**Kick-off: cluster PECVD system for 300 mm wafers**

Fabs that add insulating layers to finished chips need nitride, oxide and carbonitride films at low temperature. We will build them a cluster PECVD system: several plasma deposition chambers that share one vacuum wafer handler, fed from standard wafer pods. We expect to sell 25 a year. It is a premium product: uptime and clean wafers count for more than price.

**Process**
- Wafers held at 110 to 175 °C.
- Electrode gap set by recipe, at least from 15 to 25 mm.
- Film stress adjustable by recipe.
- 50 wafers an hour, when each wafer occupies a chamber for 5 minutes including its share of cleaning.
- One chamber can be opened for service while the others run.

**Wafer supply**
- Two standard 300 mm pods with 25 slots, side by side at 505 mm pitch, with space for a third.
- Pods stand 900 mm above the floor, as the load port standard has it.
- Open wafers in room air stand in filtered air that falls at 0.3 m/s or more.

**Site**
- No more than 3.5 m wide and 4.5 m deep with doors and lids shut, and 2.2 m high even with a lid open.
- No more than 3,500 kg.
- The fab provides six lockable 400 V three-phase isolators of 20 A, deionised cooling water, heat transfer fluid, nitrogen, and air at 6 bar. Pumps stand elsewhere; their lines end in KF50 flanges. Gas lines have 1/4 inch face seals.

**Safety**
- Gases are silane, ammonia, nitrous oxide, nitrogen trifluoride and argon, plus liquid TEOS in 5-litre canisters.
- Fuels and oxidisers must not meet in the pipework at supply pressure.
- A canister that leaks empty must be contained.
- An emergency stop is within reach at the front and at every chamber.

Processes and suppliers are open.

**Design reasoning**

**How many chambers, and round what**

Fifty wafers an hour at 5 minutes each is 250 chamber-minutes an hour, or 4.2 chambers. I need five. That gives each wafer 6 minutes, so one minute is left to exchange it. One load lock would have 72 s to pump, cool, vent and hand over twice; two locks have 144 s each. The vacuum handler therefore serves seven openings.

A chamber with its cabinets comes out about 930 mm wide. Five in a row would be 4.65 m, over the 3.5 m limit, so they go round a hub. A hexagon has one side too few. An octagon has one to spare, which I blank. My docking flange is 470 wide, so the octagon must be at least 470/0.414 = 1,135 across flats; I take 1,160. Each chamber's cabinets flare by 16° to fill its 45° share. Only about 230 mm remains between neighbours at the outer corners, so the cabinets are serviced from the outer aisle.

The chambers are aluminium 6061. The hub body holds about 0.083 m³ of metal. In stainless steel it alone would add 0.083 × 5,300 = 440 kg to my estimate of 3,100 kg, and break the mass limit.

**Moving a wafer in vacuum**

I want no sliding seals, belts or linear guides in the hub's vacuum. A telescopic slide needs guides, and a conventional jointed arm needs belts. A frog-leg arm needs neither: it turns on bearings and two coaxial shafts. Their rotors run inside a stainless can with a 2 mm wall, and the stators sit outside it. Upper arms of 360 and forearms of 410 carry the wafer's centre from 285 to 910 from the hub's axis. Folded, the blade tip sweeps a radius of 438 inside a bore of 450. Toothed sectors on the forearms keep the blade straight.

Each opening is 338 × 51, which leaves the wafer 19 on each side. A gate that slides on its seal sheds particles. Mine first tilts 0.65° about a pivot 264 below the slit's centre, which lifts it 3 mm off its seat, and then drops 70. It seats on the hub side, so when a chamber is opened, room air presses it shut.

The hard case is the reverse: hub vented, chamber evacuated. Air then pushes the gate off with 0.346 × 0.061 m² × 101 kPa = 2.1 kN, and the seal needs about 1.5 kN more. The actuator's 1,000 N m gives 1,000/0.264 = 3.8 kN. That bends the 32 mm rod, 167 below the gate's centre, to 197 MPa, so the rod is 17-4PH. The gate is 33 thick and leaves 3 of the rod's shoulder uncovered on the loaded side, so its M16 stud must be tightened to about 38 kN, so that the rod's shoulder and not the thread carries the bending.

**A warm platen under a live lid**

At 175 °C an aluminium platen is enough; a ceramic heater would buy temperature that nobody asked for. The platen is 360 across and 45 thick with its back. A 2 kW element and a coolant channel are brazed in, because plasma alone could overheat a 110 °C recipe. Warming about 12 kg by 155 K takes 12.4 × 900 × 155/2,000 = 865 s, some 14 minutes.

A ball screw lifts the platen 70, from 81 below the showerhead to 11. Air on the bellows pushes it up with about 480 N, so the 900 N drive has a brake, and collars on the guide rods stop it short of the showerhead. Three alumina pins take the wafer from the blade. The rising platen then collects the wafer and carries the pins along by their heads.

The showerhead has 1,260 holes of 0.8, out to a diameter of 310. It hangs under a water-cooled gas plate on an alumina ring. Under vacuum, air presses this stack down with 13.5 kN, so a PEEK clamp with four M5 screws only has to hold it when vented. Power comes at 13.56 MHz for the plasma and 380 kHz to adjust film stress. The matching network could stand in a rack, but its output should be short, so it rides on the lid with a 244 mm feed rod. The price is a heavy lid, which needs a motorised hinge.

Gas sticks, too, sit on the lid, in an extracted box. Oxidisers and fuels have separate galleries and hoses, and first meet in the plasma source's outlet, below the plasma and near chamber pressure. The TEOS canister stands in a tray that holds 7.35 litres, less 1.78 for the canister itself: 5.6.

**The side that faces the room**

A fixed robot could serve two pods, but the third place settles it: a track with 1,010 of travel reaches all three. Lift is 290, enough for 25 slots and the locks. Rails, column and the cylinders that move the pod doors lie below the wafers, a fan filter unit lies above, and the floor is slotted. Both locks have their outer doors turned 22.5° so that they face the front squarely. Two fit bolts, in a hole and a slot, locate the front end on the locks.

**Making 25 a year**

That means 125 chambers. A casting might repay its pattern, but one pore under a seal scraps it, so chamber bodies, hub and locks are milled from solid block. Platens, showerheads and pumping rings are turned and hard anodised. Blades, pins and isolators are fired alumina, ground to size. Stands, cabinets and covers are mostly laser-cut and folded steel, because press tools wouldn't pay. The front frame is welded from 50 × 50 × 3 tube; its track seats are milled 3 deep after welding, in one setting, since welding would pull them out of line.

I buy what others prove in quantity: gate actuators, generators, gas sticks, plasma sources, valves, gauges, motors, guides, bearings, seals and switchgear.

Assembly starts with the levelled hub stand and body, then robot, gates, lid and window. The 25 mm glass carries 16.5 kN at about 11 MPa. Locks follow, then the chambers, each built complete beside the tool. The front end comes last and is bolted to the locks through its open left side, before that wall goes on.

**Check against the brief**

- 110 to 175 °C: the heater is sized for it. The coolant's flow through its 4 mm hoses must still be worked out against up to 2.5 kW of RF power; control and evenness to be tested.
- Electrode gap 15 to 25: met, 11 to 81.
- Films: nitride and oxide to be tested. Carbonitride is **missed** with these gases: the only carbon comes with TEOS, which also brings oxygen, so it needs a fifth stick, for a gas with carbon but no oxygen, and a wider gas box to hold it. Which one will the fab supply?
- Film stress: to be tested.
- 50 wafers an hour: five chambers allow it, but the cycles of the single vacuum blade and the locks must still be added up; to be tested.
- One chamber open while others run: met in the layout. Each has its own contactor, and the common robots stay live while that chamber's gate is shut. The interlocks are to be proved on each tool, also with one isolator locked off, as their loops run through every chamber's board. The network runs from chamber to chamber, so a chamber whose isolator is locked off would cut off those beyond it; a relay in each controller therefore joins its two network ports when it has no supply. The line drops out for a moment as the relay falls; to be tested.
- Two pods at 505: met. Third place: met for space and robot travel. Its opening in the port plate is 371 × 313, as a port's door of 365 × 307 must pass; plate and shelf deck have that port's holes, and the shelf's top cover a notch for its stage. Blanks close opening and notch until then.
- Pod height 900: **missed**, at 1,015. The robot's motor stands under its screw, so the hand's upper face goes no lower than 1,027.5; slot 1 of a pod at 900 would lie at 944. Floor carts built for 900 won't fit. The motor must go beside the screw, the column must be shorter and the ports 115 lower, where their door cylinders would hit the floor and so need a new layout.
- Falling air at 0.3 m/s: doubtful. The filter's face of 1,115 × 515 feeds about 1.6 × 0.8 m, so it must blow at 0.3 × 1.28/0.574 = 0.67 m/s, and a wafer at an outer port reaches 98 beyond it. It needs a larger filter, or a diffuser below; to be tested.
- Size: met, about 3.06 × 4.01 m and 1.92 m high. An opening lid peaks at 1.81 m, and stands about 250 into the aisle.
- Mass: 3,100 kg by estimate; to be weighed.
- Supplies: met, but the fab must also provide the carbon gas, a second argon supply, and extraction for the gas boxes and liquid cabinets. The heaviest chamber phase draws 6 + 6 + 5 = 17 A of 20; pump lines end in KF50 and gas inlets in 1/4 inch face seals.
- Fuels and oxidisers apart: met in the process lines, **missed** in the purge. All four sticks share one argon purge, where only shut purge valves and check valves part them; to be leak-tested. Fuels and oxidisers each need their own purge line and argon supply, which with the carbon gas makes seven gas inlets. The two further hoses still need a way past the lid's hinge.
- Canister leak: met, 5.6 litres for 5.
- Emergency stops: met, one at the front and one on each chamber's cabinet.
- Uptime and clean wafers: not shown. At 10 wafers an hour a platen's bellows makes some 88,000 strokes a year; its life must be worked out, and particles counted.

Weak spots remain. The gate has only 3.8 kN against 3.6 when the hub is vented alone, and the seal's share is a guess: the actuator needs a sealing piston larger than 80, and rod and stud a new sum. The tongue that drives one robot arm has 0.04 play on flats 5 long; if its two M4 screws slip, the elbow can shift 2.9 either way, so that joint needs a torque test. At friction 0.15, two A2-70 screws at 2.8 kN each hold at most 2 × 2.8 × 0.15 × 7.5 = 6 N m on the 15 mm tip, against the motor's 9, so the tongue also needs a seat without play. The lid's moment must be weighed against the hinge's 250 N m. Fully open, the lid leans on its stop, as its weight has moved from about 270 inside the hinge to 90 outside; part-open, only the motor's brake keeps it off the arms beneath it. The hinge needs a locking pin that can hold the open lid alone, and nobody may reach in before it is set. Its place is still to be worked out, as gas hoses fill the gaps beside the hinge's drum. The blanked side has no gate pocket, so a sixth chamber would need new machining. My vacuum wafer plane is 1,040 where the standard has 1,100, so other makers' chambers won't dock.

**One purge, four sticks, no lid pin, high pods**

The model below still has the shared purge, only four sticks, the unpinned lid and the high pods. The first three hold up its release, as do the gates' sealing pistons and the robot arm's tongue; the last holds up that of the front end, as does the filter.

design.py (build123d, millimetres) builds the pieces and their assembly, and ends with product, the parts list, where each made piece names the folder of its shop programs. Its other words: bodies: what moves as one, the first standing still; joins: how the copies of a body hold; joints: a tree, each at 0 in the pose drawn; stops: copies that meet at the end of a range; loops: pins that close a linkage; couples: gears, screws, belts and cables; followers: pushed along until they touch; springs: their two ends; order: each copy with the way it comes from, and how far; show: about six seconds of the product at work; yearly: how many are made in a year; spec: the ratings, loads, sizes and flows of such a product; drives: what moves each axis; tools: tool points with their payload; harnesses: wires and cables with their ends, holds and runs, cut to length; tolerances: datums, sizes and fits that matter, by piece. Part 1 of 10:

FILE: design.py
"""Cluster PECVD system for 300 mm wafers: front end, two load locks, transfer chamber and five process modules."""

import math
from collections import namedtuple
from functools import cache

from build123d import *


# ---------------------------------------------------------------- stock and standards
T_COVER, T_SHEET, T_TRAY, T_STOUT, T_BRACKET, T_BASE, T_PLATE, T_DECK = 1.52, 1.9, 2.66, 3.04, 4.76, 6.35, 9.53, 12.7
TUBE, LEG, TUBE_WALL = 50, 80, 3
WAFER_D, WAFER_T, WAFER_Z = 300, 0.775, 1040
SLIT_W, SLIT_H, SLIT_ROUND = 338, 51, 5  # slit 300: 336 x 50, and room for its round corners
CORD, GROOVE_W, GROOVE_DEPTH, TRACK_ROUND = 3.53, 4.6, 2.7, 14  # O-rings are squeezed 23%
KF_OUTSIDE, KF_RECESS, KF_TUBE, KF_BORE, KF_WEB, KF_ELBOW = 75, 52.2, 56, 50, 3.9, 70  # KF50 flange
FACE_SEAL, FACE_SEAL_PITCH, FACE_SEAL_PORT, GAS_BORE, BEAD_D, BEAD_H = 14.29, 1.411, 12.7, 4.6, 7.85, 0.4  # face seal 1/4
RF_JACK, RF_NUT = 29, 37  # 7-16 jack, and its plug's nut over the corners
SENSING_GAP, SWITCH_NOSE, COVER_SWITCH_NOSE, CLIP_HOLE = 3, 64, 42, (28, 14)  # guard switches are sure to be on at 4 and off at 7
STEM_FITTING, COOLER_FITTING, FITTING_DEPTH = (6, 0.75), (8, 1), 10  # thread and pitch of the coolant hoses' fittings
BUTTON_HOLE, FOOT_THREAD, EYE_THREAD, PORT_THREAD = 22.3, 12, 12, 16
FOOT_PAD, LOW_PAD, FOOT_HEXAGON, FOOT_H, TIE_HOLE, TIE_HOLE_PITCH = 16, 8, 6, 100, 4, 11
FOOT_TRAVEL, FOOT_NUT = 15, 10.8  # a module is levelled so far each way, and stands on full nuts
PRESS, TIGHT = 0.02, 0.03  # interference of bearing seats, and of the ground seats of pins and motors
PITCH = {3: 0.5, 4: 0.7, 5: 0.8, 6: 1, 8: 1.25, 10: 1.5, 12: 1.75, 16: 2}
CLEARANCE = {3: 3.4, 4: 4.5, 5: 5.5, 6: 6.6, 8: 9, 10: 11}
CAP_HEAD = {3: (5.5, 3, 2.5), 4: (7, 4, 3), 5: (8.5, 5, 4), 6: (10, 6, 5), 8: (13, 8, 6), 10: (16, 10, 8)}  # across, high, key
BUTTON_HEAD = {3: (5.7, 1.65, 2), 4: (7.6, 2.2, 2.5), 5: (9.5, 2.75, 3), 6: (10.5, 3.3, 4)}
PLUGS = {"M8": (8, 6, 30), "M12": (12, 8, 40), "M12 power": (12, 8, 46), "M17": (17, 8, 52), "BNC": (10, 12, 28), "fitting": (11, 8, 0), "pluggable": (0, 0, 10), "HDMI": (0, 0, 30),
         "JST": (0, 0, 4), "ferrule": (0, 0, 5), "ring": (0, 0, 11), "lead": (0, 0, 0), "solder": (0, 0, 0)}  # the socket across and high, and the plug's length

# ---------------------------------------------------------------- transfer chamber
HUB_X, HUB_Y, FACET, HUB_BORE = 120, 2000, 580, 900
HUB_BOTTOM, HUB_FLOOR, HUB_TOP = 900, 930, 1105
HUB_LID_FACET, HUB_LID_T, HUB_LID_ROUND, HUB_LID_CHAMFER, HUB_SEAL = 475, 30, 60, 5, 922
WINDOW_D, WINDOW_GLASS, WINDOW_T, WINDOW_SEAT, WINDOW_SEAL, WINDOW_RING = 440, 474, 25, 15, 456, 530
WINDOW_FLOAT = 0.5  # between the glass and the metal on each side
MODULE_ANGLES, LOCK_ANGLES, BLANK_ANGLE = (-22.5, 22.5, 67.5, 112.5, 157.5), (-67.5, -112.5), 202.5
DOCK_FLANGE, DOCK_NECK, DOCK_FLANGE_T, DOCK_SEAL = 470, 400, 20, (360, 74)
DOCK_SCREWS = [(y, z) for y in (-219, 219) for z in (985, 1082)]
PLINTH_W, PLINTH_Y, PLINTH_TOP, SOLE_Z = 910, (-950, 25), 265, 40
LEG_X, LEG_Y = 130, 270
HUB_FEET = [(-390, -880), (390, -880), (-150, 345), (150, 345)]
HUB_PUMP, HUB_GAUGE, HUB_RELIEF, HUB_SHAFT_HOLE = (-280, 0), (-280, -130), (-280, -220), 63
SPINE_Y, SPINE_HALF, SPINE_TOP, SPINE_UNITS_Z = -740, 430, 640, 420

# ---------------------------------------------------------------- gates and locks
GATE_INSET, GATE_W, GATE_H, GATE_T, GATE_STROKE, GATE_TILT, GATE_PIVOT = 48, 358, 74, 33, 70, 0.65, 110  # it tilts 3 off its seat before it drops
GATE_SEAL, GATE_POCKET, BONNET_SEAL, BONNET_T = (346, 61), (40, 390), (54, 400), 14
GATE_ROD, GATE_STUD, BARREL_D, BARREL_NECK, TRUNNION_D, TRUNNION_L, SEALING_PISTON = 32, 16, 67, 48, 16, 70, 80
LOCK_RADIUS, LOCK_BORE, LOCK_SEAL, LOCK_SKEW, LOCK_W, LOCK_LID_T = 830, 330, 346, 22.5, 424, 15
LOCK_HALF = LOCK_RADIUS - FACET
LOCK_PUMP, LOCK_VENT, LOCK_GAUGE, LOCK_RELIEF, LOCK_RECESS, LOCK_HOSE_HOLE = (85, 0), (0, 90), (0, -90), (55, -75), 290, 28
COOLER_TOP, COOLER_BOTTOM, COOLER_SEAL, COOLER_BORE, COOLER_MOUTH, COOLER_SEAT_Z = 1032, 977, 66, 9.5, 6.5, 1026

# ---------------------------------------------------------------- vacuum robot
UPPER_ARM, FOREARM, WRIST_PINS, BLADE_SHOULDER, BLADE_REACH, BLADE_W, BLADE_T, BLADE_LIP = 360, 410, 50, 48, 200, 90, 2.5, 0.9
ARM_FOLDED, ARM_STRETCHED = 135, 26.3  # each upper arm from the line of reach
OUTER_ARM_Z, INNER_ARM_Z, ARM_T, FOREARM_Z, FOREARM_T = 985, 1003, 15, 1024, 12
WRIST_TEETH, CAN_SEAT, CAN_BORE, CAN_D, CAN_FLANGE, CAN_BOTTOM, CAN_SEAL = 50, 68, 63, 67, 15, 632, 112
FOREARM_W, FOREARM_ROUND, ELBOW_EYE, WRIST_SECTORS = 24, 8.5, 42, [(-90, -17), (17, 90)]  # a sector for each hand: the teeth mesh from 19 to 87 degrees off the forearm's line
TORQUE_MOTOR_Z, TORQUE_MOTOR_H = (735, 660), 55

# ---------------------------------------------------------------- process module: x outward from the chamber's axis
REACH = 910
BASE_X, BASE_NARROW, BASE_TOP, BASE_SKIRT, FLARE = (-155, 445), 275, 100, 55, 16
MODULE_FEET = [(410, -375), (410, 375), (-30, -200), (-30, 200)]
FRONT_TRESTLE, REAR_TRESTLE, CROSSBAR_Z = (-55, 230, 50), (131, 150, 60), (380, 470)  # x of the web's face, half width, flange
MANIFOLD_AT, MAINS_HOLE, GAS_HOLE = (50, 400), (190, -165), (340, -215)
BODY_HALF, BODY_BOTTOM, BODY_FLOOR, BODY_TOP, BOSS_X, BOSS_W = 235, 920, 945, 1100, 300, 156
BODY_BORE, RING_SEAT, RING_Z, LID_SEAL, EXHAUST_X = 400, 424, 1070, 442, 258
THROAT_D, THROAT_X, THROAT_Z, RING_HOLE = 125, 190, (4, 22), 8
PLATEN_D, PLATEN_TOP, PLATEN_T, PLATEN_BACK_T, PLATEN_STROKE, POCKET_D = 360, 1020, 33, 12, 70, 301  # wafer pocket 300
POCKET_DEPTH, POCKET_LEAD = 0.9, 1.5  # the walls of all pockets slope, and centre a wafer that lies up to 2 off
HEATER_RINGS, HEATER_D, HEATER_GAP, COOLANT_RINGS, COOLANT_W, COOLANT_DEPTH = (130, 290), 8, 18, (166, 198), 8, 12
STEM_D, STEM_BORE, STEM_CIRCLE, STEM_END, STEM_SEAL = 56, 5.2, 14, 735, 47
BELLOWS_D, BELLOWS_BORE, BELLOWS_L, BELLOWS_SEAL, LIFT_FLANGE_T, WELD_NECK = 90, 66, 155, 80, 15, 5
LIFT_RODS, LIFT_ROD_D, LIFT_SCREW_X, LIFT_LEAD, LIFT_PLATE_Z, CARRIAGE_T = [(0, -75), (0, 75)], 16, 75, 4, 675, 25
LIFT_STUD, ROD_STUD_L, BUSHING_L = 10, 14, 70
STRAPS, STRAP_RADII, STRAP_T, STRAP_LEG, STRAP_RING, STRAP_FOOT_R, STRAP_CLAMP_T = 6, (132, 192), 0.3, 62, (150, 174), 188, 3  # RF return
LIFT_FLANGE_Z = BODY_BOTTOM - LIFT_FLANGE_T
CARRIAGE_Z = LIFT_FLANGE_Z - BELLOWS_L - WELD_NECK - CARRIAGE_T
PIN_CIRCLE, PIN_D, PIN_TOP, PIN_STROKE, PIN_RING_Z, PIN_RING_T, PIN_NOSE = 230, 4, 1030, 18, 946, 8, 24
PIN_GUIDE, PIN_HEAD, PIN_SEAT = 4.3, (6, 2.5), (6.5, 3)  # the bore; head and counterbore, across and high
LID_T, LID_BORE, ISOLATOR_T, ISOLATOR_SEAL, SHOWER_D, SHOWER_T, PLENUM_D, BLOCKER_D = 35, 400, 10, 412, 380, 21, 326, 336
SHOWER_HOLE, SHOWER_RINGS, SHOWER_PITCH, SHOWER_DRAWN = 0.8, 20, 7.75, 4
LID_TOP = BODY_TOP + LID_T
SHOWER_Z = BODY_TOP + 1
GAS_PLATE_TOP, WATERWAY_Z, WATERWAY_D, WATERWAY_APEX, WATERWAY_ANGLE, WATERWAY_L, WATERWAY_SPOT = 1180, 1171, 6.5, -150, 11, 330, 14
PIVOT_X, PIVOT_Z, LID_SWING = 375, 960, 60
HOOD_X, HOOD_KNEE, HOOD_TOP, HOOD_REAR_TOP, HOOD_FLAT = (-140, 82, 237), 1165, 1228, 1213, 290
HOOD_HALF, HOOD_HEM = BODY_HALF + T_SHEET, BODY_TOP + 3
GAS_BOX_X, GAS_BOX_W, GAS_BOX_Z, GAS_BOX_STEP, DUCT_X = (-170, 445), 220, (900, 1340), (312, 1000), 361
STICK_X, STICK_Y, MANIFOLD_Z, MFC_L, MIXER_Z, SOURCE_Z, SOURCE_BACK = 424, (-57, -19, 19, 57), 1288, 124, 1248, 1274, 150
MANIFOLD_L, MANIFOLD_H, GALLERY_Z, PURGE_Y = 150, 38, 26, -84
TRUNK_Y, GAS_LANE_Y, BRIDGE_X, BRIDGE_Z, NODE_Z = 92, 40, 410, 1060, 1186
FLOOR_KNEE, FLOOR_FOOT, FLOOR_BOTTOM, HOSE_SLOT = (345, 1162), 1076, 1040, 26
MATCH_X, MATCH_W, MATCH_Z, MATCH_ROUND = (-180, 215), 212, (1372, 1605), 45
COIL_R, COIL_PITCH, COIL_TURNS, COIL_LEG, COIL_WIRE, FEED_X, CAPACITOR_TOP = 40, 16, 3.5, 52, 6, -100, 1498
SHIELD_D, SHIELD_BORE, CAPACITOR_MOTOR, STAND_OFF = 50, 46, 22, 30
INLET_PLATE = ((-42, 62), (-30, 46))
GENERATOR_X, GENERATOR_H, RF_OUTLET, COAX_D, COAX_TIES, COAX_Z = 150, 110, (205, 70), 10, (-19, 193), 1148
GAUGE_PORT, GAUGE_AT, LID_SWITCH = (10, 985), (85, -300), (-200, HOOD_HEM - SENSING_GAP - SWITCH_NOSE)
VACUUM_PORT = (92, -70)
CONTROL_L, CONTROL_W, CONTROL_BACK, CONTROL_H, CONTROL_CORNER, DOOR_T, DOOR_SWING = 450, 210, 95, 805, (497, -462), 20, 100
LIQUID_L, LIQUID_W, LIQUID_H, LIQUID_CORNER, LIQUID_DUCT = 475, 180, 650, (528, 468), (-235, -90)
BUND_L, BUND_W, BUND_H, BUND_Z = 466, 166, 100, 32  # holds 5.6 litres beside the canister
RAIL_L, RAIL_W, RAIL_H, UPPER_RAIL_Z, LOWER_RAIL = 400, 35, 7.5, 790, -555  # top-hat rail 35
ENTRY_ALONG, ENTRY_Z, ENTRY_PITCH = 98, 540, 20
PANEL_SWITCH_X, LIQUID_EXTRACT, STATION_AT, STATION_SPIGOT = -395, (-340, -40), (190, 285), (200, 26)

# ---------------------------------------------------------------- front end
FRONT_HALF, FRONT_Y, FRONT_DEPTH = 825, -9, 815
FRAME_HALF, FRAME_BOTTOM, FRAME_TOP, FILTER_Z, BAY_TOP = 803, 30, 1700, 1470, 1257
HEADER_Z, HEADER_T, BAND_Z, FASCIA_Z, FASCIA_X = (1753, 1920), 48, 1682, 1447, (-716, 796)
ROOF_TOP, ROOF_FLAT, ROOF_BRIM, ROOF_END, ROOF_HANDLE, TRIM_DEPTH = 1738, 1430, 777, 700, (680, 568), 55
LAMP_Z, LAMP_X, LAMP_GROUP, LAMP_STEPS, LAMP_RAIL_T = 1541, -660, 536, (0, 40, 80, 120, 214, 254, 294, 334), 6
BUTTON_X, BUTTON_Z = -778, (1398, 1300)
DOOR_Y, DOOR_Z, DOOR_SEAM, SERVICE_SWING = (59, 815), (52, 1700), 1375, 181.5
DOOR_HINGE_Z, DOOR_LATCH_Y, DOOR_LATCH_Z = (171, 738, 1221, 1509), 748, (761, 1513)
DOOR_WINDOW, DOOR_PLATE, DOOR_CAP, DOOR_VENTS = ((230, 630), (745, 1298)), ((100, 240), (1560, 1612)), (435, 647), (172, 65, 9)
BAFFLE_STEP = 12
DOOR_SWITCH = (FRONT_HALF - T_SHEET - BAFFLE_STEP - T_COVER - SENSING_GAP - SWITCH_NOSE, 585)  # its nose stands past the floor's edge, at the door's baffle
FILTER, FILTER_FACE, CEILING_HOLE = (1175, 575), (1115, 515), (-725, 95)  # FFU
LOCK_FACE = HUB_Y - LOCK_RADIUS * math.cos(math.radians(LOCK_SKEW)) - LOCK_HALF
BAY_Y, GASKET_T = LOCK_FACE - T_BRACKET, 7  # the foam is squeezed 32%
TIE_BEAM_Z, TIE_BOLT_Z, TIE_BOLT_X, FIT_SHANK = 885, 925, 120, 9
BAY_KNEE, BAY_BOTTOM = 1090, 55
SHELF_X, SHELF_Y, SHELF_BOTTOM, SHELF_SEAM, SHELF_DECK, SHELF_TOP, SHELF_SPLIT = (-700, 825), -495, 70, 652, 940, 990, 312
MAINS_INLET, AIR_INLET = (-640, -12), (-192, -12)
SHELF_FEET = [(-575, -462), (790, -462), (-575, -125), (790, -125)]
GRIP_X, GRIP_Z, GRIP = (-308, 433), 845, (150, 34)
MONITOR_X, MONITOR_Y, MONITOR_Z, MONITOR_W, MONITOR_H = -1180, -15, 1134, 496, 402
MONITOR_ARM_H, MONITOR_PAD, MONITOR_PAD_Y, BUSH_Y, BUSH_HOLE = 152, (20, 30), 34, 104, 30

# ---------------------------------------------------------------- load ports: origin on the wafers' axis, at the pins' feet
PORT_X, PORT_PITCH, PORT_Z, PORT_FACE, DOCK_STROKE = 60, 505, 1015, 166, 70  # load port
COUPLING_PINS = [(-115, 80), (115, 80), (0, -120)]
PORT_DOOR, PORT_DOOR_Z, KEY_X, DOOR_PINS = (365, 307), 166.5, 129, [(70, 271.5), (-70, 61.5)]  # port door
PORT_DOOR_SKIN, DOOR_PULL, DOOR_DROP, OPENER_Z, MAPPER_Z = 6, 45, 350, -445, 300
STAGE_W, STAGE_Y, STAGE_NOTCH, DOCK_PLATE_T = 210, (-190, 154), 240, 10
TABLE_W, TABLE_Y, DOOR_ARM_W, DOOR_ARM_T, DOOR_ARM_KNEE = 80, (-20, 70), 24, 32, -200
CLAMP_W, CLAMP_H, CLAMP_FLANGE_T, CLAMP_NOSE, CLAMP_STEM, CLAMP_HEAD, CLAMP_PORTS_X, POD_LIP = 36, 28, 4, 16, 8, (12, 28), 80, 8  # centre hold-down of the FOUP base
POD_SENSORS, POD_SENSOR_D, POD_UNDERSIDE, CURTAIN_L, CURTAIN_Z, CURTAIN_SCREWS = [(-32, 14), (32, 14), (0, 62)], 8, 3, 370, -4, (-150, 150)

# ---------------------------------------------------------------- track robot
TRACK_Y, TRACK_GAUGE, TRACK_L = 430, 200, 1260
FLOOR_TOP, TRACK_SEAT, TRACK_RAIL_W, MAGNET_WAY = FRAME_BOTTOM + TUBE + T_PLATE, 3, 20, (1200, 70)
TRACK_Z = FLOOR_TOP - TRACK_SEAT
SADDLE_Z, SADDLE_T = TRACK_Z + 30, 16
COLUMN_D, COLUMN_L, COLUMN_RODS, COLUMN_SCREW_Y, COLUMN_LEAD, SLIDER_Z, QUILL_D, QUILL_TOP = 220, 628, [(-72, 0), (72, 0)], 68, 10, 400, 80, 850
COLUMN_ROD_D, COLUMN_STUD, COLUMN_BUSHING_D, BOND_GAP = 25, 12, 40, 0.05
QUILL_TRAVEL, COLUMN_NUT_L, CAP_T, LOOM_POST, LOOM_POST_L = (-12, 278), 36, 16, (-20, -96), 420
LINK, LINK_W, LINK_H, LINK_STEP, LINK_Z, HAND, HAND_SHOULDER, HAND_W = 260, 90, 45, 52, 933, 325, 165, 76  # the hand passes beside the outer pin of each lock
LINK_ANGLE, LINK_MOTOR_X, MOTOR_TEETH, PULLEY_TEETH, BELT_PITCH, BELT_CORD, BELT_Z, LEAD_WAY = 157, 94, 14, 42, 5, 0.57, (33, 42), 14
BELT_BACK, BELT_PLAY, PULLEY_NECK, PULLEY_FLANGE, PULLEY_ROOM = 1.7, 0.3, 60, 70, 74
SMALL_PULLEY, LARGE_PULLEY = (round(teeth * BELT_PITCH / math.pi - 2 * BELT_CORD, 2) for teeth in (MOTOR_TEETH, PULLEY_TEETH))  # over the tips, HTD 5M

WHITE, PURPLE, BLACK = "#f0f0f1 paint", "#3d1f86 paint", "#111111 paint"
GREY, LIGHT_GREY, DARK_GREY = "#a3a2a0 paint", "#b9babd paint", "#83848a paint"
ALUMINIUM, STEEL, SHEET, STAINLESS, ALUMINA = "aluminium 6061-T6", "mild steel S235", "steel DC01", "stainless steel 316L", "ceramic Al2O3"
UP, DOWN, PLUS_X, MINUS_X, PLUS_Y, MINUS_Y = (0, 0, 1), (0, 0, -1), (1, 0, 0), (-1, 0, 0), (0, 1, 0), (0, -1, 0)
CUT = Mode.SUBTRACT


# ================================================================ features
def polar(radius, angle):
    return radius * math.cos(math.radians(angle)), radius * math.sin(math.radians(angle))


def circle_of(count, diameter, start=0):
    return [polar(diameter / 2, start + 360 * k / count) for k in range(count)]


def grid(xs, ys):
    return [(x, y) for x in xs for y in ys]


def ends(span):
    """A span is (from, to), or a length that is centred on the origin."""
    return tuple(sorted(span)) if isinstance(span, tuple) else (-span / 2, span / 2)


def rectangle(u, v, radius=0):
    (u0, u1), (v0, v1) = ends(u), ends(v)
    return [(u0, v0, radius), (u1, v0, radius), (u1, v1, radius), (u0, v1, radius)]


def symmetric(half):
    """An outline from its half below the first axis."""
    return [*half, *[(u, -v, *r) for u, v, *r in reversed(half)]]


def profile(corners):
    """A sketch from corners (u, v) or (u, v, radius); a negative radius is a chamfer."""
    spots, stations = [Vector(c[0], c[1]) for c in corners], []
    for k, corner in enumerate(corners):
        here, radius = spots[k], corner[2] if len(corner) > 2 else 0
        if not radius:
            stations.append([here])
            continue
        back, on = (spots[k - 1] - here).normalized(), (spots[(k + 1) % len(spots)] - here).normalized()
        if radius < 0:
            stations += [[here - back * radius], [here - on * radius]]
            continue
        half = math.acos(back.dot(on)) / 2
        leg, crown = radius / math.tan(half), radius / math.sin(half) - radius
        stations.append([here + back * leg, here + (back + on).normalized() * crown, here + on * leg])
    edges = []
    for before, station in zip(stations[-1:] + stations, stations):
        if (station[0] - before[-1]).length > 1e-6:
            edges.append(Edge.make_line(before[-1], station[0]))
        if len(station) == 3:
            edges.append(Edge.make_three_point_arc(*station))
    return Face(Wire(edges))


def pushed(face, span, along, mode, at, frame):
    low, high = ends(span)
    plane = {"x": Plane.YZ.offset(low), "y": Plane.XZ.offset(-high), "z": Plane.XY.offset(low)}[along]
    place = frame * plane.location
    extrude([place * Pos(*spot) * face for spot in at], high - low, dir=Plane(place).z_dir, mode=mode)


def prism(corners, span, along="z", mode=Mode.ADD, at=((0, 0),), frame=Location()):
    """Extrudes an outline. Its corners are (y, z) along x, (x, z) along y and (x, y) along z."""
    pushed(profile(corners), span, along, mode, at, frame)


def block(x, y, z, radius=0, mode=Mode.ADD):
    prism(rectangle(x, y, radius), z, mode=mode)


def boss(diameter, span, at=((0, 0),), along="z", mode=Mode.ADD, frame=Location()):
    pushed(Face(Wire.make_circle(diameter / 2)), span, along, mode, at, frame)


def bore(diameter, span, at=((0, 0),), along="z", frame=Location()):
    boss(diameter, span, at, along, CUT, frame)


def turned(corners, mode=Mode.ADD, frame=Location()):
    """Revolves an outline of (radius, z) about z."""
    revolve(frame * Plane.XZ.location * profile(corners), Axis.Z.located(frame), mode=mode)


def sector(radii, angles, span, mode=Mode.ADD, frame=Location()):
    revolve(frame * Rot(0, 0, angles[0]) * Plane.XZ.location * profile(rectangle(radii, span)), Axis.Z.located(frame), angles[1] - angles[0], mode=mode)


def facing(spot, way):
    """The place at that spot whose z points that way."""
    way, across = Vector(way).normalized(), Vector(PLUS_Y if abs(way[0]) > 0.9 else PLUS_X)
    return Plane(spot, x_dir=across - way * across.dot(way), z_dir=way).location


def groove(diameter, frame):
    """An O-ring groove under the face that the frame lies on."""
    turned(rectangle(((diameter - GROOVE_W) / 2, (diameter + GROOVE_W) / 2), (-GROOVE_DEPTH, 0)), CUT, frame)


def track_groove(size, frame):
    outer, inner = (profile(rectangle(size[0] + w, size[1] + w, TRACK_ROUND + w / 2)) for w in (GROOVE_W, -GROOVE_W))
    pushed(Face(outer.outer_wire(), [inner.outer_wire()]), (-GROOVE_DEPTH, 0), "z", CUT, [(0, 0)], frame)


def cord_section():
    return circle_of(8, CORD / math.cos(math.radians(22.5)), 22.5)


def o_ring(diameter):
    turned([(diameter / 2 + r, CORD / 2 - GROOVE_DEPTH + z) for r, z in cord_section()])


def track_ring(size):
    path = Pos(0, 0, CORD / 2 - GROOVE_DEPTH) * profile(rectangle(*size, TRACK_ROUND)).outer_wire()
    sweep(Plane(path @ 0, x_dir=UP, z_dir=path % 0).location * profile(cord_section()), path)


def bow(length, height, diameter):
    """A handle of bent rod that stands on z = 0."""
    with BuildLine() as path:
        FilletPolyline((-length / 2, 0, 0), (-length / 2, 0, height), (length / 2, 0, height), (length / 2, 0, 0), radius=1.5 * diameter)
    sweep(Pos(-length / 2, 0) * Face(Wire.make_circle(diameter / 2)), path.wire())


def square_tube(side, span, along):
    prism(rectangle(side, side, 2 * TUBE_WALL), span, along)
    prism(rectangle(side - 2 * TUBE_WALL, side - 2 * TUBE_WALL, TUBE_WALL), span, along, CUT)


def left_of(a, b):
    return Vector(a[1] - b[1], b[0] - a[0]).normalized()


def folded_section(line, t):
    """The section of a sheet that lies to the left of a line of corners. Bends have an inside radius of t, or the one given."""
    near, far = [], []
    for k, corner in enumerate(line):
        before, after = left_of(*line[max(k - 1, 0):][:2]), left_of(*line[min(k, len(line) - 2):][:2])
        turn, inside = before.cross(after).Z, corner[2] if len(corner) > 2 else t
        radii = (0, 0) if abs(turn) < 1e-9 else (inside + t, inside) if turn > 0 else (inside, inside + t)
        shift = (before + after) * (t / (1 + before.dot(after)))
        near.append((corner[0], corner[1], radii[0]))
        far.append((corner[0] + shift.X, corner[1] + shift.Y, radii[1]))
    return near + far[::-1]


def folded(line, t, span, along):
    prism(folded_section(line, t), span, along)


def pan(corners, t, depths, frame=Location(), reliefs=None):
    """A sheet with its outer face on the frame's plane, and a flange folded toward +z on each edge that has a depth. Corners run anticlockwise."""
    count, inside = len(corners), t if t < 3 else 1.5 * t
    spots, bend = [Vector(c[0], c[1]) for c in corners], inside + t
    inward = [left_of(corners[k], corners[(k + 1) % count]) for k in range(count)]

    def inset(k, by):
        a, b, da, db = inward[k - 1], inward[k], by * bool(depths[k - 1]), by * bool(depths[k])
        return spots[k] + Vector(da * b.Y - db * a.Y, db * a.X - da * b.X) / a.cross(b).Z

    prism([(inset(k, bend).X, inset(k, bend).Y, *corners[k][2:]) for k in range(count)], (0, t), frame=frame)
    for k, depth in enumerate(depths):
        if depth:
            run, after = Vector(inward[k].Y, -inward[k].X), (k + 1) % count
            edge = frame * Plane(spots[k], x_dir=run, z_dir=UP).location
            root, wall = ([(inset(j, by) - spots[k]).dot(run) for j in (k, after)] for by in (bend, t + 0.2))
            relief = reliefs[k] if reliefs else 0
            prism(folded_section([(0, depth), (0, 0, inside), (bend, 0)], t), (root[0] + relief, root[1] - relief), "x", frame=edge)
            prism(rectangle((0, t), (bend + 0.5 * t, depth)), tuple(wall), "x", frame=edge)


def kf_flange(frame):
    """A KF50 flange whose face lies on the frame's plane and looks along its z."""
    rise = (KF_OUTSIDE - KF_TUBE) / 2 * math.tan(math.radians(15))
    turned([(KF_BORE / 2, -2.5), (KF_RECESS / 2, -2.5), (KF_RECESS / 2, 0), (KF_OUTSIDE / 2, 0), (KF_OUTSIDE / 2, -3), (KF_TUBE / 2, -3 - rise), (KF_TUBE / 2, -20), (KF_BORE / 2, -20)], frame=frame)


def sleeve(outside, inside, span):
    turned(rectangle((inside / 2, outside / 2), span))


# ================================================================ units: each has a frame of its own
HUB_FRAME = Pos(HUB_X, HUB_Y, 0)
FRAMES = {"front": Location(), "transfer": HUB_FRAME, "frog": HUB_FRAME * Rot(0, 0, MODULE_ANGLES[0]), "track": Pos(PORT_X, TRACK_Y, 0)}


def units(kind, frames):
    names = [f"{kind} {k}" for k in range(1, len(frames) + 1)]
    FRAMES.update(zip(names, frames))
    return names


FRONT, TRANSFER, FROG, TRACK = ["front"], ["transfer"], ["frog"], ["track"]
MODULES = units("module", [HUB_FRAME * Rot(0, 0, a) * Pos(REACH, 0, 0) for a in MODULE_ANGLES])
LOCKS = units("lock", [HUB_FRAME * Rot(0, 0, a) * Pos(LOCK_RADIUS, 0, 0) for a in LOCK_ANGLES])
GATES = units("gate", [HUB_FRAME * Rot(0, 0, a) * Pos(FACET - GATE_INSET, 0, 0) for a in MODULE_ANGLES + LOCK_ANGLES]
              + [FRAMES[lock] * Rot(0, 0, skew) * Pos(LOCK_HALF - GATE_INSET, 0, 0) for lock, skew in zip(LOCKS, (-LOCK_SKEW, LOCK_SKEW))])
CONTROLS = units("control cabinet", [FRAMES[m] * Pos(*CONTROL_CORNER, BASE_TOP) * Rot(0, 0, -FLARE) for m in MODULES])
LIQUIDS = units("liquid cabinet", [FRAMES[m] * Pos(*LIQUID_CORNER, BASE_TOP) * Rot(0, 0, FLARE) for m in MODULES])
PANELS = units("switchgear", [FRAMES[c] * Pos(-35 - RAIL_L, T_SHEET, UPPER_RAIL_Z - BASE_TOP) for c in CONTROLS] + [Pos(SHELF_X[0] + T_SHEET, -50, UPPER_RAIL_Z) * Rot(0, 0, -90)])
PORTS = units("port", [Pos(x, -PORT_FACE, PORT_Z) for x in (PORT_X - PORT_PITCH, PORT_X)])
UPPER_LINK = FRAMES["track"] * Pos(0, 0, LINK_Z) * Rot(0, 0, LINK_ANGLE)
LINKS = units("link", [UPPER_LINK, UPPER_LINK * Pos(LINK, 0, LINK_STEP) * Rot(0, 0, 180 - 2 * LINK_ANGLE)])

# ================================================================ parts list
PIECES, PLACES, OWNERS, CARRIERS, SCREWS, SERIES, SOCKETS, TIES = {}, {}, {}, {}, {}, {}, {}, {}


def on(owners, *places, body=None):
    """A copy at each place in each of those units. body names what carries it: "{}" stands for the unit, and a list gives one name a copy."""
    spots = [(unit, FRAMES[unit] * place) for unit in owners for place in places or [Location()]]
    names = body if isinstance(body, list) else [body]
    return [(unit, place, names[k % len(names)] and names[k % len(names)].format(unit)) for k, (unit, place) in enumerate(spots)]


def enter(name, spots, entry):
    """Adds copies of a piece to the parts list, and gives their names."""
    PIECES[name], names = entry, []
    for unit, place, body in spots:
        PLACES.setdefault(name, []).append(place)
        names.append(f"{name}-{len(PLACES[name])}")
        OWNERS[names[-1]], CARRIERS[names[-1]] = unit, body
    return names


def made(name, material, finish, spots, **more):
    enter(name, spots, {"folder": name.lower().replace(" ", "_"), "material": material, "finish": finish, **more})
    return cache


def bought(name, sold_as, finish, grams, spots, **more):
    enter(name, spots, {"bought": sold_as, "finish": finish, "grams": grams, **more})
    return cache


def thread(d, pitch, start, end, male=True):
    return {"male": male, "d": d, "pitch": pitch, "from": list(start), "to": list(end)}


def tapped(d, spots, way, depth):
    return [thread(d, PITCH[d], spot, Vector(spot) + Vector(way) * depth, male=False) for spot in spots]


def captive_threads(d, spots, way, length):
    """The captive screws of a bought unit, from the face that it lies on."""
    return [thread(d, PITCH[d], spot, Vector(spot) + Vector(way) * length) for spot in spots]


def screws(label, kind, d, length, owners, spots, way, through, into, sunk=0, body=None, finish="stainless steel", shoulder=0):
    """A hole series: screws whose heads bear at the spots and look that way, clear in some pieces and tapped in others. A shoulder spans the hollow behind a panel."""
    copies = on(owners, *[facing(spot, way(spot) if callable(way) else way) for spot in spots], body=body)
    name, entry = f"{kind} screw M{d}x{length}", {"bought": {"Cap": "ISO4762", "Button": "ISO7380"}[kind] + f" M{d}x{length}"}
    if shoulder:
        name, entry = f"Panel screw M{d}x{length}", {"bought": f"socket shoulder screw M{d}, shoulder {d + 1.5:g} x {shoulder:.1f}", "grams": length // 4, "threads": [thread(d, PITCH[d], (0, 0, -shoulder), (0, 0, -length))]}
    SCREWS[name], names = (kind, d, length, shoulder), enter(name, copies, {**entry, "finish": finish})
    SERIES[label] = {"copies": names, "places": [place for _, place, _ in copies], "d": d, "length": length, "through": through.split(", "), "into": into.split(", "), "sunk": sunk,
                     "clear": d + 2 if shoulder else CLEARANCE[d]}


def screw_holes(name, part):
    """Drills, counterbores and taps the piece for each hole series that names it."""
    box, cutters = part.part.bounding_box(), {}
    for row in SERIES.values():
        if name not in row["through"] + row["into"]:
            continue
        d, length, clear = row["d"], row["length"], name in row["through"]
        for seat in (Plane(own.inverse() * place) for own in PLACES[name] for place in row["places"]):
            shank = (seat.origin - seat.z_dir * (k + 0.5) for k in range(length))
            if any(all(low <= v <= high for low, v, high in zip(box.min, spot, box.max)) for spot in shank):
                key, depth = tuple(round(v, 1) for v in seat.origin), length if clear else length + math.ceil(3.5 * PITCH[d])
                cutters[key] = Solid.make_cylinder((row["clear"] if clear else d) / 2, depth, seat.offset(-depth))
                if clear and row["sunk"]:
                    cutters[key, "head"] = Solid.make_cylinder(CAP_HEAD[d][0] / 2 + 0.5, row["sunk"], seat)
    add(list(cutters.values()), mode=CUT)


def sockets(name, **table):
    """Where cables and hoses end on a piece: (plug, spot on its face, way out), and more words of the end if it needs them."""
    SOCKETS[name] = table


def plug_size(plug):
    return PLUGS[max((kind for kind in PLUGS if plug.startswith(kind)), key=len)]


def socket_bosses(name):
    for plug, spot, way, *_ in SOCKETS[name].values():
        across, high, _ = plug_size(plug)
        if across:
            turned([(0, -2), (across / 2, -2), (across / 2, high, -0.8), (0, high)], frame=facing(spot, way))


def tie_slots(name, t):
    """Two slots through the sheet at each cable tie that names the piece."""
    wide = max(3, math.ceil(t))
    slot = Solid.extrude(profile(rectangle(wide + 6, wide, 1)), (0, 0, -t))
    add([frame * Pos(0, y) * slot for frame in TIES[name].values() for y in ends(wide + 8)], mode=CUT)


def at_height(spots, z):
    return [(x, y, z) for x, y in spots]


def outward_x(spot):
    return PLUS_X if spot[0] > 0 else MINUS_X


def outward_y(spot):
    return PLUS_Y if spot[1] > 0 else MINUS_Y


@cache
def make_screw(name):
    kind, d, length, shoulder = SCREWS[name]
    across, high, key = (CAP_HEAD if kind == "Cap" else BUTTON_HEAD)[d]
    crown = [(across / 2, 0.9 * high), (across / 2 - 0.1 * high, high)] if kind == "Cap" else [(across / 2, 0.15 * high), (0.38 * across, 0.68 * high), (0.21 * across, high)]
    with BuildPart() as part:
        turned([(0, -length), (d / 2, -length), (d / 2, 0), (across / 2, 0), *crown, (0, high)])
        if shoulder:
            boss(d + 1.5, (-shoulder, 0))
        prism(circle_of(6, key / math.cos(math.radians(30))), (0.45 * high, high), mode=CUT)
    return part.part


# ================================================================ process module: stand
DECK_Z = BODY_BOTTOM - T_DECK
FACE_DOWN = facing((0, 0, 0), DOWN)
FACE_FRONT = facing((0, 0, 0), PLUS_Y)  # a pan on it has corners (x, -z)


@made("Module base", STEEL, GREY, on(MODULES, Pos(0, 0, BASE_TOP)))
def make_module_base():
    wide = BASE_NARROW + (BASE_X[1] - BASE_X[0]) * math.tan(math.radians(FLARE))
    with BuildPart() as part:
        pan(symmetric([(BASE_X[0], -BASE_NARROW), (BASE_X[1], -wide)]), T_BASE, [BASE_SKIRT] * 4, FACE_DOWN, [0, 22, 0, 0])  # reliefs for the punch at the sharp corners
        bore(FOOT_THREAD, (-T_BASE, 0), MODULE_FEET)
        bore(70, (-T_BASE, 0), [MAINS_HOLE])  # the fab's supplies come up here
        bore(60, (-T_BASE, 0), [GAS_HOLE])
        bore(6, (-T_BASE, 0), [tuple((PLACES["Module base"][0].inverse() * PLACES["Earth stud"][0]).position)[:2]])
        screw_holes("Module base", part)
    return part.part


def levelling_foot(pad, height, under, nut=6, pad_h=FOOT_PAD):
    """A foot whose lock nut is drawn up against the frame at that height."""
    turned([(0, 0), (pad / 2, 0), (pad / 2, 0.625 * pad_h, -2), (11, pad_h), (0, pad_h)])
    boss(FOOT_THREAD, (pad_h, height))
    for span in ((pad_h, pad_h + FOOT_HEXAGON), (under - nut, under)):
        prism(circle_of(6, 22), span)


def foot_thread(under, height):
    return [thread(FOOT_THREAD, PITCH[FOOT_THREAD], (0, 0, under), (0, 0, height))]


@bought("Module foot", "levelling foot M12 x 100, pad 64, with load nut ISO 4032", "black plastic", 210, on(MODULES, *[Pos(*s) for s in MODULE_FEET]), material="steel", threads=foot_thread(BASE_TOP - T_BASE, BASE_TOP + FOOT_TRAVEL))
def make_module_foot():
    with BuildPart() as part:
        levelling_foot(64, BASE_TOP + FOOT_TRAVEL, BASE_TOP - T_BASE, FOOT_NUT)
    return part.part


def stud_clearance(name, foot):
    """The hole in a cabinet's floor over that foot."""
    bore(FOOT_THREAD + 4, (0, T_SHEET), [tuple((PLACES[name][0].inverse() * PLACES["Module foot"][foot]).position)[:2]])


TRESTLE_H = DECK_Z - BASE_TOP


def trestle(half, flange):
    bend = 1.5 * T_BASE
    folded([(-flange, -half), (0, -half, bend), (0, half, bend), (-flange, half)], T_BASE, (0, TRESTLE_H), "z")


def trestle_window(y, z):
    prism(rectangle(y, tuple(level - BASE_TOP for level in z), 12), (-T_BASE, 0), "x", CUT)


@made("Front trestle", STEEL, GREY, on(MODULES, Pos(FRONT_TRESTLE[0], 0, BASE_TOP)))
def make_front_trestle():
    _, half, flange = FRONT_TRESTLE
    with BuildPart() as part:
        trestle(half, flange)
        for side in (-1, 1):  # gussets under the deck
            prism([(0, 0), (-130, 0), (-130, -10), (0, -150)], (side * half, side * (half - T_BASE)), "y", at=[(-flange, TRESTLE_H)])
        for levels in ((0, CROSSBAR_Z[0]), (CROSSBAR_Z[1], BODY_TOP)):
            trestle_window(340, levels)
        tie_slots("Front trestle", T_BASE)
    return part.part


@made("Rear trestle", STEEL, GREY, on(MODULES, Pos(REAR_TRESTLE[0], 0, BASE_TOP)))
def make_rear_trestle():
    with BuildPart() as part:
        trestle(*REAR_TRESTLE[1:])
        trestle_window(208, (0, 330))
        trestle_window(90, (560, 850))
        trestle_window((-30, 36), (MANIFOLD_AT[1] - 14, MANIFOLD_AT[1] + 14))
        bore(FOOT_THREAD, (-T_BASE, 0), [(MANIFOLD_AT[0], MANIFOLD_AT[1] - BASE_TOP)], "x")
        tie_slots("Rear trestle", T_BASE)
    return part.part


@made("Module deck", STEEL, GREY, on(MODULES, Pos(0, 0, DECK_Z)))
def make_module_deck():
    with BuildPart() as part:
        block((-240, 227), 2 * BODY_HALF, (0, T_DECK), 8)
        block((-160, 122), 240, (0, T_DECK), 30, CUT)  # opening for both lifts
        bore(KF_OUTSIDE + 25, (0, T_DECK), [(EXHAUST_X, 0)])
        screw_holes("Module deck", part)
    return part.part


# ================================================================ process module: chamber
def slit(span, frame=Location()):
    prism(rectangle(SLIT_W, SLIT_H, SLIT_ROUND), span, "x", CUT, frame=frame)


def pin_lift_port(span):
    bore(PIN_NOSE, span, [(-PIN_CIRCLE / 2, 0)])


screws("body screws", "Cap", 10, 30, MODULES, at_height([(-220, 0), (165, -168), (165, 168)], DECK_Z), DOWN, "Module deck", "Chamber body")
screws("module dock screws", "Cap", 8, 35, MODULES, [(FACET - REACH + DOCK_FLANGE_T, y, z) for y, z in DOCK_SCREWS], PLUS_X, "Chamber body", "Transfer body")


@made("Chamber body", ALUMINIUM, "aluminium", on(MODULES, Pos(0, 0, BODY_BOTTOM)))
def make_chamber_body():
    face, height, seat = FACET - REACH, BODY_TOP - BODY_BOTTOM, RING_Z - BODY_BOTTOM
    with BuildPart() as part:
        prism(symmetric([(face, -DOCK_FLANGE / 2), (face + DOCK_FLANGE_T, -DOCK_FLANGE / 2), (face + DOCK_FLANGE_T, -DOCK_NECK / 2 + 3, 14), (-190, -DOCK_NECK / 2 + 3, 14),
                         (-150, -BODY_HALF), (BODY_HALF, -BODY_HALF, 6), (BODY_HALF, -BOSS_W / 2, 14), (BOSS_X, -BOSS_W / 2)]), (0, height))
        bore(BODY_BORE, (BODY_FLOOR - BODY_BOTTOM, height))
        bore(RING_SEAT, (seat, height))
        slit((face, 0), Pos(0, 0, WAFER_Z - BODY_BOTTOM))
        groove(LID_SEAL, Pos(0, 0, height))
        bore(THROAT_D, (seat + THROAT_Z[0], seat + THROAT_Z[1]), [(THROAT_X, 0)])  # throat from the pumping channel to the exhaust
        bore(KF_BORE, (0, seat + THROAT_Z[1]), [(EXHAUST_X, 0)])
        bore(BELLOWS_BORE, (0, seat))
        pin_lift_port((0, seat))
        gauge = [(GAUGE_PORT[0], GAUGE_PORT[1] - BODY_BOTTOM)]
        bore(PORT_THREAD, (-BODY_HALF, -BODY_HALF + 18), gauge, "y")
        bore(8, (-BODY_HALF, 0), gauge, "y")
        bore(PORT_THREAD, (0, seat), [VACUUM_PORT])
        bore(4, (BODY_FLOOR - BODY_BOTTOM - 11, BODY_FLOOR - BODY_BOTTOM), STRAP_FEET)
        bore(8, (BODY_HALF - 16, BODY_HALF), [(LID_SWITCH[0], LID_SWITCH[1] - BODY_BOTTOM)], "x")
        bore(EYE_THREAD, (height - 24, height), [(200, -200), (200, 200), (-275, 0)])  # for eye bolts
        screw_holes("Chamber body", part)
    return part.part


@made("Pumping ring", ALUMINIUM, "hard anodised aluminium", on(MODULES, Pos(0, 0, RING_Z)))
def make_pumping_ring():
    inner, outer, height = SHOWER_D / 2 - 4, RING_SEAT / 2 - 0.3, BODY_TOP - RING_Z - 0.2
    with BuildPart() as part:
        turned([(inner, 0), (outer, 0), (outer, 4), (inner + 6, 4), (inner + 6, height - 4), (outer, height - 4), (outer, height), (inner + 9, height), (inner, height - 5)])
        for k in range(12):
            bore(RING_HOLE, 2 * inner + 16, [(0, 13)], "x", Rot(0, 0, 7.5 + 15 * k))
    return part.part


@bought("Lid seal", "O-ring FFKM 438 x 3.53", "black rubber", 27, on(MODULES, Pos(0, 0, BODY_TOP)), material="rubber FFKM")
def make_lid_seal():
    with BuildPart() as part:
        o_ring(LID_SEAL)
    return part.part


# ================================================================ process module: platen and its lift
PLATEN, PLATEN_Z = "{} platen", PLATEN_TOP - PLATEN_T
PIN_SEAT_Z = PLATEN_TOP - POCKET_DEPTH - PIN_SEAT[1]
COLD_END, *COOLANT_PORTS = STEM_HOLES = circle_of(3, STEM_CIRCLE, 180)
STRAP_FEET, STRAP_HEADS = circle_of(STRAPS, 2 * STRAP_FOOT_R, 30), circle_of(STRAPS, sum(STRAP_RING), 30)


def pin_guides(seat, top):
    """The lift pins slide in these bores, and hang by their heads on the seats."""
    bore(PIN_GUIDE, (0, top), circle_of(3, PIN_CIRCLE))
    bore(PIN_SEAT[0], (seat, top), circle_of(3, PIN_CIRCLE))


def coolant_channel():
    """Out from the stem, half round on the inner ring, all round on the outer one, and back."""
    (inner, outer), half, span, turn = (ring / 2 for ring in COOLANT_RINGS), COOLANT_W / 2, (0, COOLANT_DEPTH), 166
    sector((outer - half, outer + half), (-turn, turn), span, CUT)
    for x, y in COOLANT_PORTS:
        side, start = math.copysign(1, y), math.degrees(math.asin(y / inner))
        block((x, polar(inner, start)[0]), (y - half, y + half), span, mode=CUT)
        bore(COOLANT_W, span, [(x, y), polar(inner, start)])
        sector((inner - half, inner + half), ends((start, side * turn)), span, CUT)
        sector(((outer - inner) / 2 - half, (outer - inner) / 2 + half), ends((0, side * 180)), span, CUT, Rot(0, 0, side * turn) * Pos((inner + outer) / 2, 0))


@made("Platen", ALUMINIUM, "hard anodised aluminium", on(MODULES, Pos(0, 0, PLATEN_Z), body=PLATEN))
def make_platen():
    with BuildPart() as part:
        turned([(0, 0), (PLATEN_D / 2, 0), (PLATEN_D / 2, PLATEN_T, -1.5), (POCKET_D / 2 + POCKET_LEAD, PLATEN_T), (POCKET_D / 2, PLATEN_T - POCKET_DEPTH), (0, PLATEN_T - POCKET_DEPTH)])
        for ring, gap in zip(HEATER_RINGS, (HEATER_GAP, 3)):
            sector(((ring - HEATER_D) / 2, (ring + HEATER_D) / 2), (gap, 360 - gap), (0, HEATER_D), CUT)
            bore(HEATER_D, (0, HEATER_D), [polar(ring / 2, angle) for angle in (-gap, gap)])
        block((-HEATER_RINGS[1] / 2, COLD_END[0]), HEATER_D, (0, HEATER_D), mode=CUT)
        bore(HEATER_D, (0, HEATER_D), [COLD_END])
        coolant_channel()
        pin_guides(PIN_SEAT_Z - PLATEN_Z, PLATEN_T)
    return part.part


HEATER_TAIL = CARRIAGE_Z - 10 - PLATEN_Z
sockets("Platen heater", lead=("lead", (*COLD_END, HEATER_TAIL), DOWN))


@bought("Platen heater", "mineral-insulated heating element 400 V 2000 W in stainless sheath, for brazing in, with control and cut-out thermocouples", "stainless steel", 420, on(MODULES, Pos(0, 0, PLATEN_Z), body=PLATEN), material=STAINLESS)
def make_platen_heater():  # its lead is terminated after brazing
    with BuildPart() as part:
        for ring, gap in zip(HEATER_RINGS, (HEATER_GAP, 3)):
            revolve(Rot(0, 0, gap) * Plane.XZ.location * profile(rectangle(((ring - HEATER_D + 0.5) / 2, (ring + HEATER_D - 0.5) / 2), (0, HEATER_D), -2)), Axis.Z, 360 - 2 * gap)
        boss(6, (-HEATER_RINGS[1] / 2, COLD_END[0] + 2.4), [(0, HEATER_D / 2)], "x")
        boss(4.7, (HEATER_TAIL, HEATER_D / 2), [COLD_END])  # cold end, down the stem
    return part.part


@made("Platen back", ALUMINIUM, "hard anodised aluminium", on(MODULES, Pos(0, 0, PLATEN_Z - PLATEN_BACK_T), body=PLATEN))
def make_platen_back():
    with BuildPart() as part:
        boss(PLATEN_D, (0, PLATEN_BACK_T))
        bore(STEM_D + 0.1, (0, 6))
        bore(STEM_BORE, (0, PLATEN_BACK_T), STEM_HOLES)
        bore(PIN_D + 2, (0, PLATEN_BACK_T), circle_of(3, PIN_CIRCLE))
        bore(4, (0, 9), STRAP_HEADS)
    return part.part

@bought("RF return straps", "RF grounding set: six straps 60 wide of laminated nickel alloy foil on a clamp ring, with captive vented screws M4", "stainless steel", 620, on(MODULES, Pos(0, 0, BODY_FLOOR)),
        material="nickel alloy 625", flexible=True, threads=captive_threads(4, at_height(STRAP_FEET, 0), DOWN, 8))
def make_rf_return_straps():  # they roll between bare lands under the platen's rim and on the floor; a key reaches the feet past the rim
    gap, clamp = PLATEN_Z - PLATEN_BACK_T - BODY_FLOOR, STRAP_CLAMP_T
    top, root = gap - clamp, -40
    skew = Rot(0, 0, -math.degrees(math.asin(root / STRAP_FOOT_R)))
    apex, bend = root + STRAP_LEG + top / 2, top / 2 - STRAP_T - 0.5
    with BuildPart() as part:
        turned(rectangle(STRAP_RING, (top, gap)))
        for x, y in STRAP_FEET:
            place = Rot(0, 0, math.degrees(math.atan2(y, x))) * skew
            prism(folded_section([(root, 0), (apex, 0, bend), (apex, top, bend), (root, top)], STRAP_T), STRAP_RADII, "x", frame=place)
            prism(rectangle(STRAP_RADII, (root - 6, root + 6)), (0, clamp), frame=place)
        boss(4, (-8, 0), STRAP_FEET)
        boss(7, (clamp, clamp + 4), STRAP_FEET)
        boss(4, (gap, gap + 6), STRAP_HEADS)
        boss(7, (top - 4, top), STRAP_HEADS)
    return part.part


screws("stem screws", "Cap", 4, 25, MODULES, at_height(circle_of(3, 33), CARRIAGE_Z), DOWN, "Lift carriage", "Platen stem", body=PLATEN)
STEM_L = PLATEN_Z - 6 - STEM_END
sockets("Platen stem", **{port: ("fitting", (*spot, CARRIAGE_Z - STEM_END + PLUGS["fitting"][1]), DOWN) for port, spot in zip(("feed", "back"), COOLANT_PORTS)})


@made("Platen stem", ALUMINIUM, "aluminium", on(MODULES, Pos(0, 0, STEM_END), body=PLATEN))
def make_platen_stem():
    with BuildPart() as part:
        turned([(0, CARRIAGE_Z - STEM_END), (11.95, CARRIAGE_Z - STEM_END, -1), (11.95, 0), (STEM_D / 2, 0, -1), (STEM_D / 2, STEM_L, -1), (0, STEM_L)])
        bore(STEM_BORE, (CARRIAGE_Z - STEM_END, STEM_L), STEM_HOLES)
        bore(STEM_FITTING[0], (0, FITTING_DEPTH), COOLANT_PORTS, frame=Pos(0, 0, CARRIAGE_Z - STEM_END))
        screw_holes("Platen stem", part)
    return part.part


screws("bellows screws", "Cap", 6, 25, MODULES, at_height(grid((-48, 48), (-48, 48)), LIFT_FLANGE_Z), DOWN, "Bellows flange", "Chamber body")


@made("Bellows flange", STAINLESS, "stainless steel", on(MODULES, Pos(0, 0, LIFT_FLANGE_Z)))
def make_bellows_flange():
    with BuildPart() as part:
        block(124, 184, (0, LIFT_FLANGE_T), 14)
        bore(BELLOWS_BORE, (0, LIFT_FLANGE_T))
        groove(BELLOWS_SEAL, Pos(0, 0, LIFT_FLANGE_T))
        bore(LIFT_STUD, (0, LIFT_FLANGE_T), LIFT_RODS)
        screw_holes("Bellows flange", part)
    return part.part


@bought("Bellows seal", "O-ring FKM 76 x 3.53", "black rubber", 5, on(MODULES, Pos(0, 0, BODY_BOTTOM)), material="rubber FKM")
def make_bellows_seal():
    with BuildPart() as part:
        o_ring(BELLOWS_SEAL)
    return part.part


@made("Platen bellows", STAINLESS, "stainless steel", on(MODULES, Pos(0, 0, LIFT_FLANGE_Z - BELLOWS_L)))
def make_platen_bellows():
    with BuildPart() as part:
        sleeve(BELLOWS_D, BELLOWS_BORE, (0, BELLOWS_L))
    return part.part


@made("Lift carriage", STAINLESS, "stainless steel", on(MODULES, Pos(0, 0, CARRIAGE_Z), body=PLATEN))
def make_lift_carriage():
    seat = STEM_END - CARRIAGE_Z
    with BuildPart() as part:
        prism(symmetric([(-52, -40, 10), (-22, -98, 10), (22, -98, 10), (98, -20, 10)]), (0, CARRIAGE_T))
        boss(BELLOWS_D, (CARRIAGE_T, CARRIAGE_T + WELD_NECK))  # the bellows' lower end is welded to this neck
        bore(STEM_D + 0.1, (seat, CARRIAGE_T + WELD_NECK))
        bore(24, (0, seat))
        groove(STEM_SEAL, Pos(0, 0, seat))
        bore(28 - PRESS, (0, CARRIAGE_T), LIFT_RODS)
        bore(20, (0, CARRIAGE_T), [(LIFT_SCREW_X, 0)])
        screw_holes("Lift carriage", part)
    return part.part


@bought("Stem seal", "O-ring FKM 44 x 3.53", "black rubber", 3, on(MODULES, Pos(0, 0, STEM_END), body=PLATEN), material="rubber FKM")
def make_stem_seal():
    with BuildPart() as part:
        o_ring(STEM_SEAL)
    return part.part


@bought("Ball bushing", "double-length linear ball bushing LM16LUU with circlip", "steel", 145, on(MODULES, *[Pos(*s, CARRIAGE_Z) for s in LIFT_RODS], body=PLATEN))
def make_ball_bushing():
    with BuildPart() as part:
        sleeve(28, LIFT_ROD_D + 0.04, (0, BUSHING_L))
        sleeve(31, 27, (CARRIAGE_T, CARRIAGE_T + 1.5))  # circlip
    return part.part


def guide_shaft(diameter, length, stud):
    boss(diameter, (0, length))
    boss(stud, (-ROD_STUD_L, 0))
    bore(8, (length - 22, length))


def shaft_threads(length, stud):
    return [thread(stud, PITCH[stud], (0, 0, 0), (0, 0, -ROD_STUD_L)), *tapped(8, [(0, 0, length)], DOWN, 22)]


LIFT_ROD_L = LIFT_FLANGE_Z - LIFT_PLATE_Z - LIFT_FLANGE_T
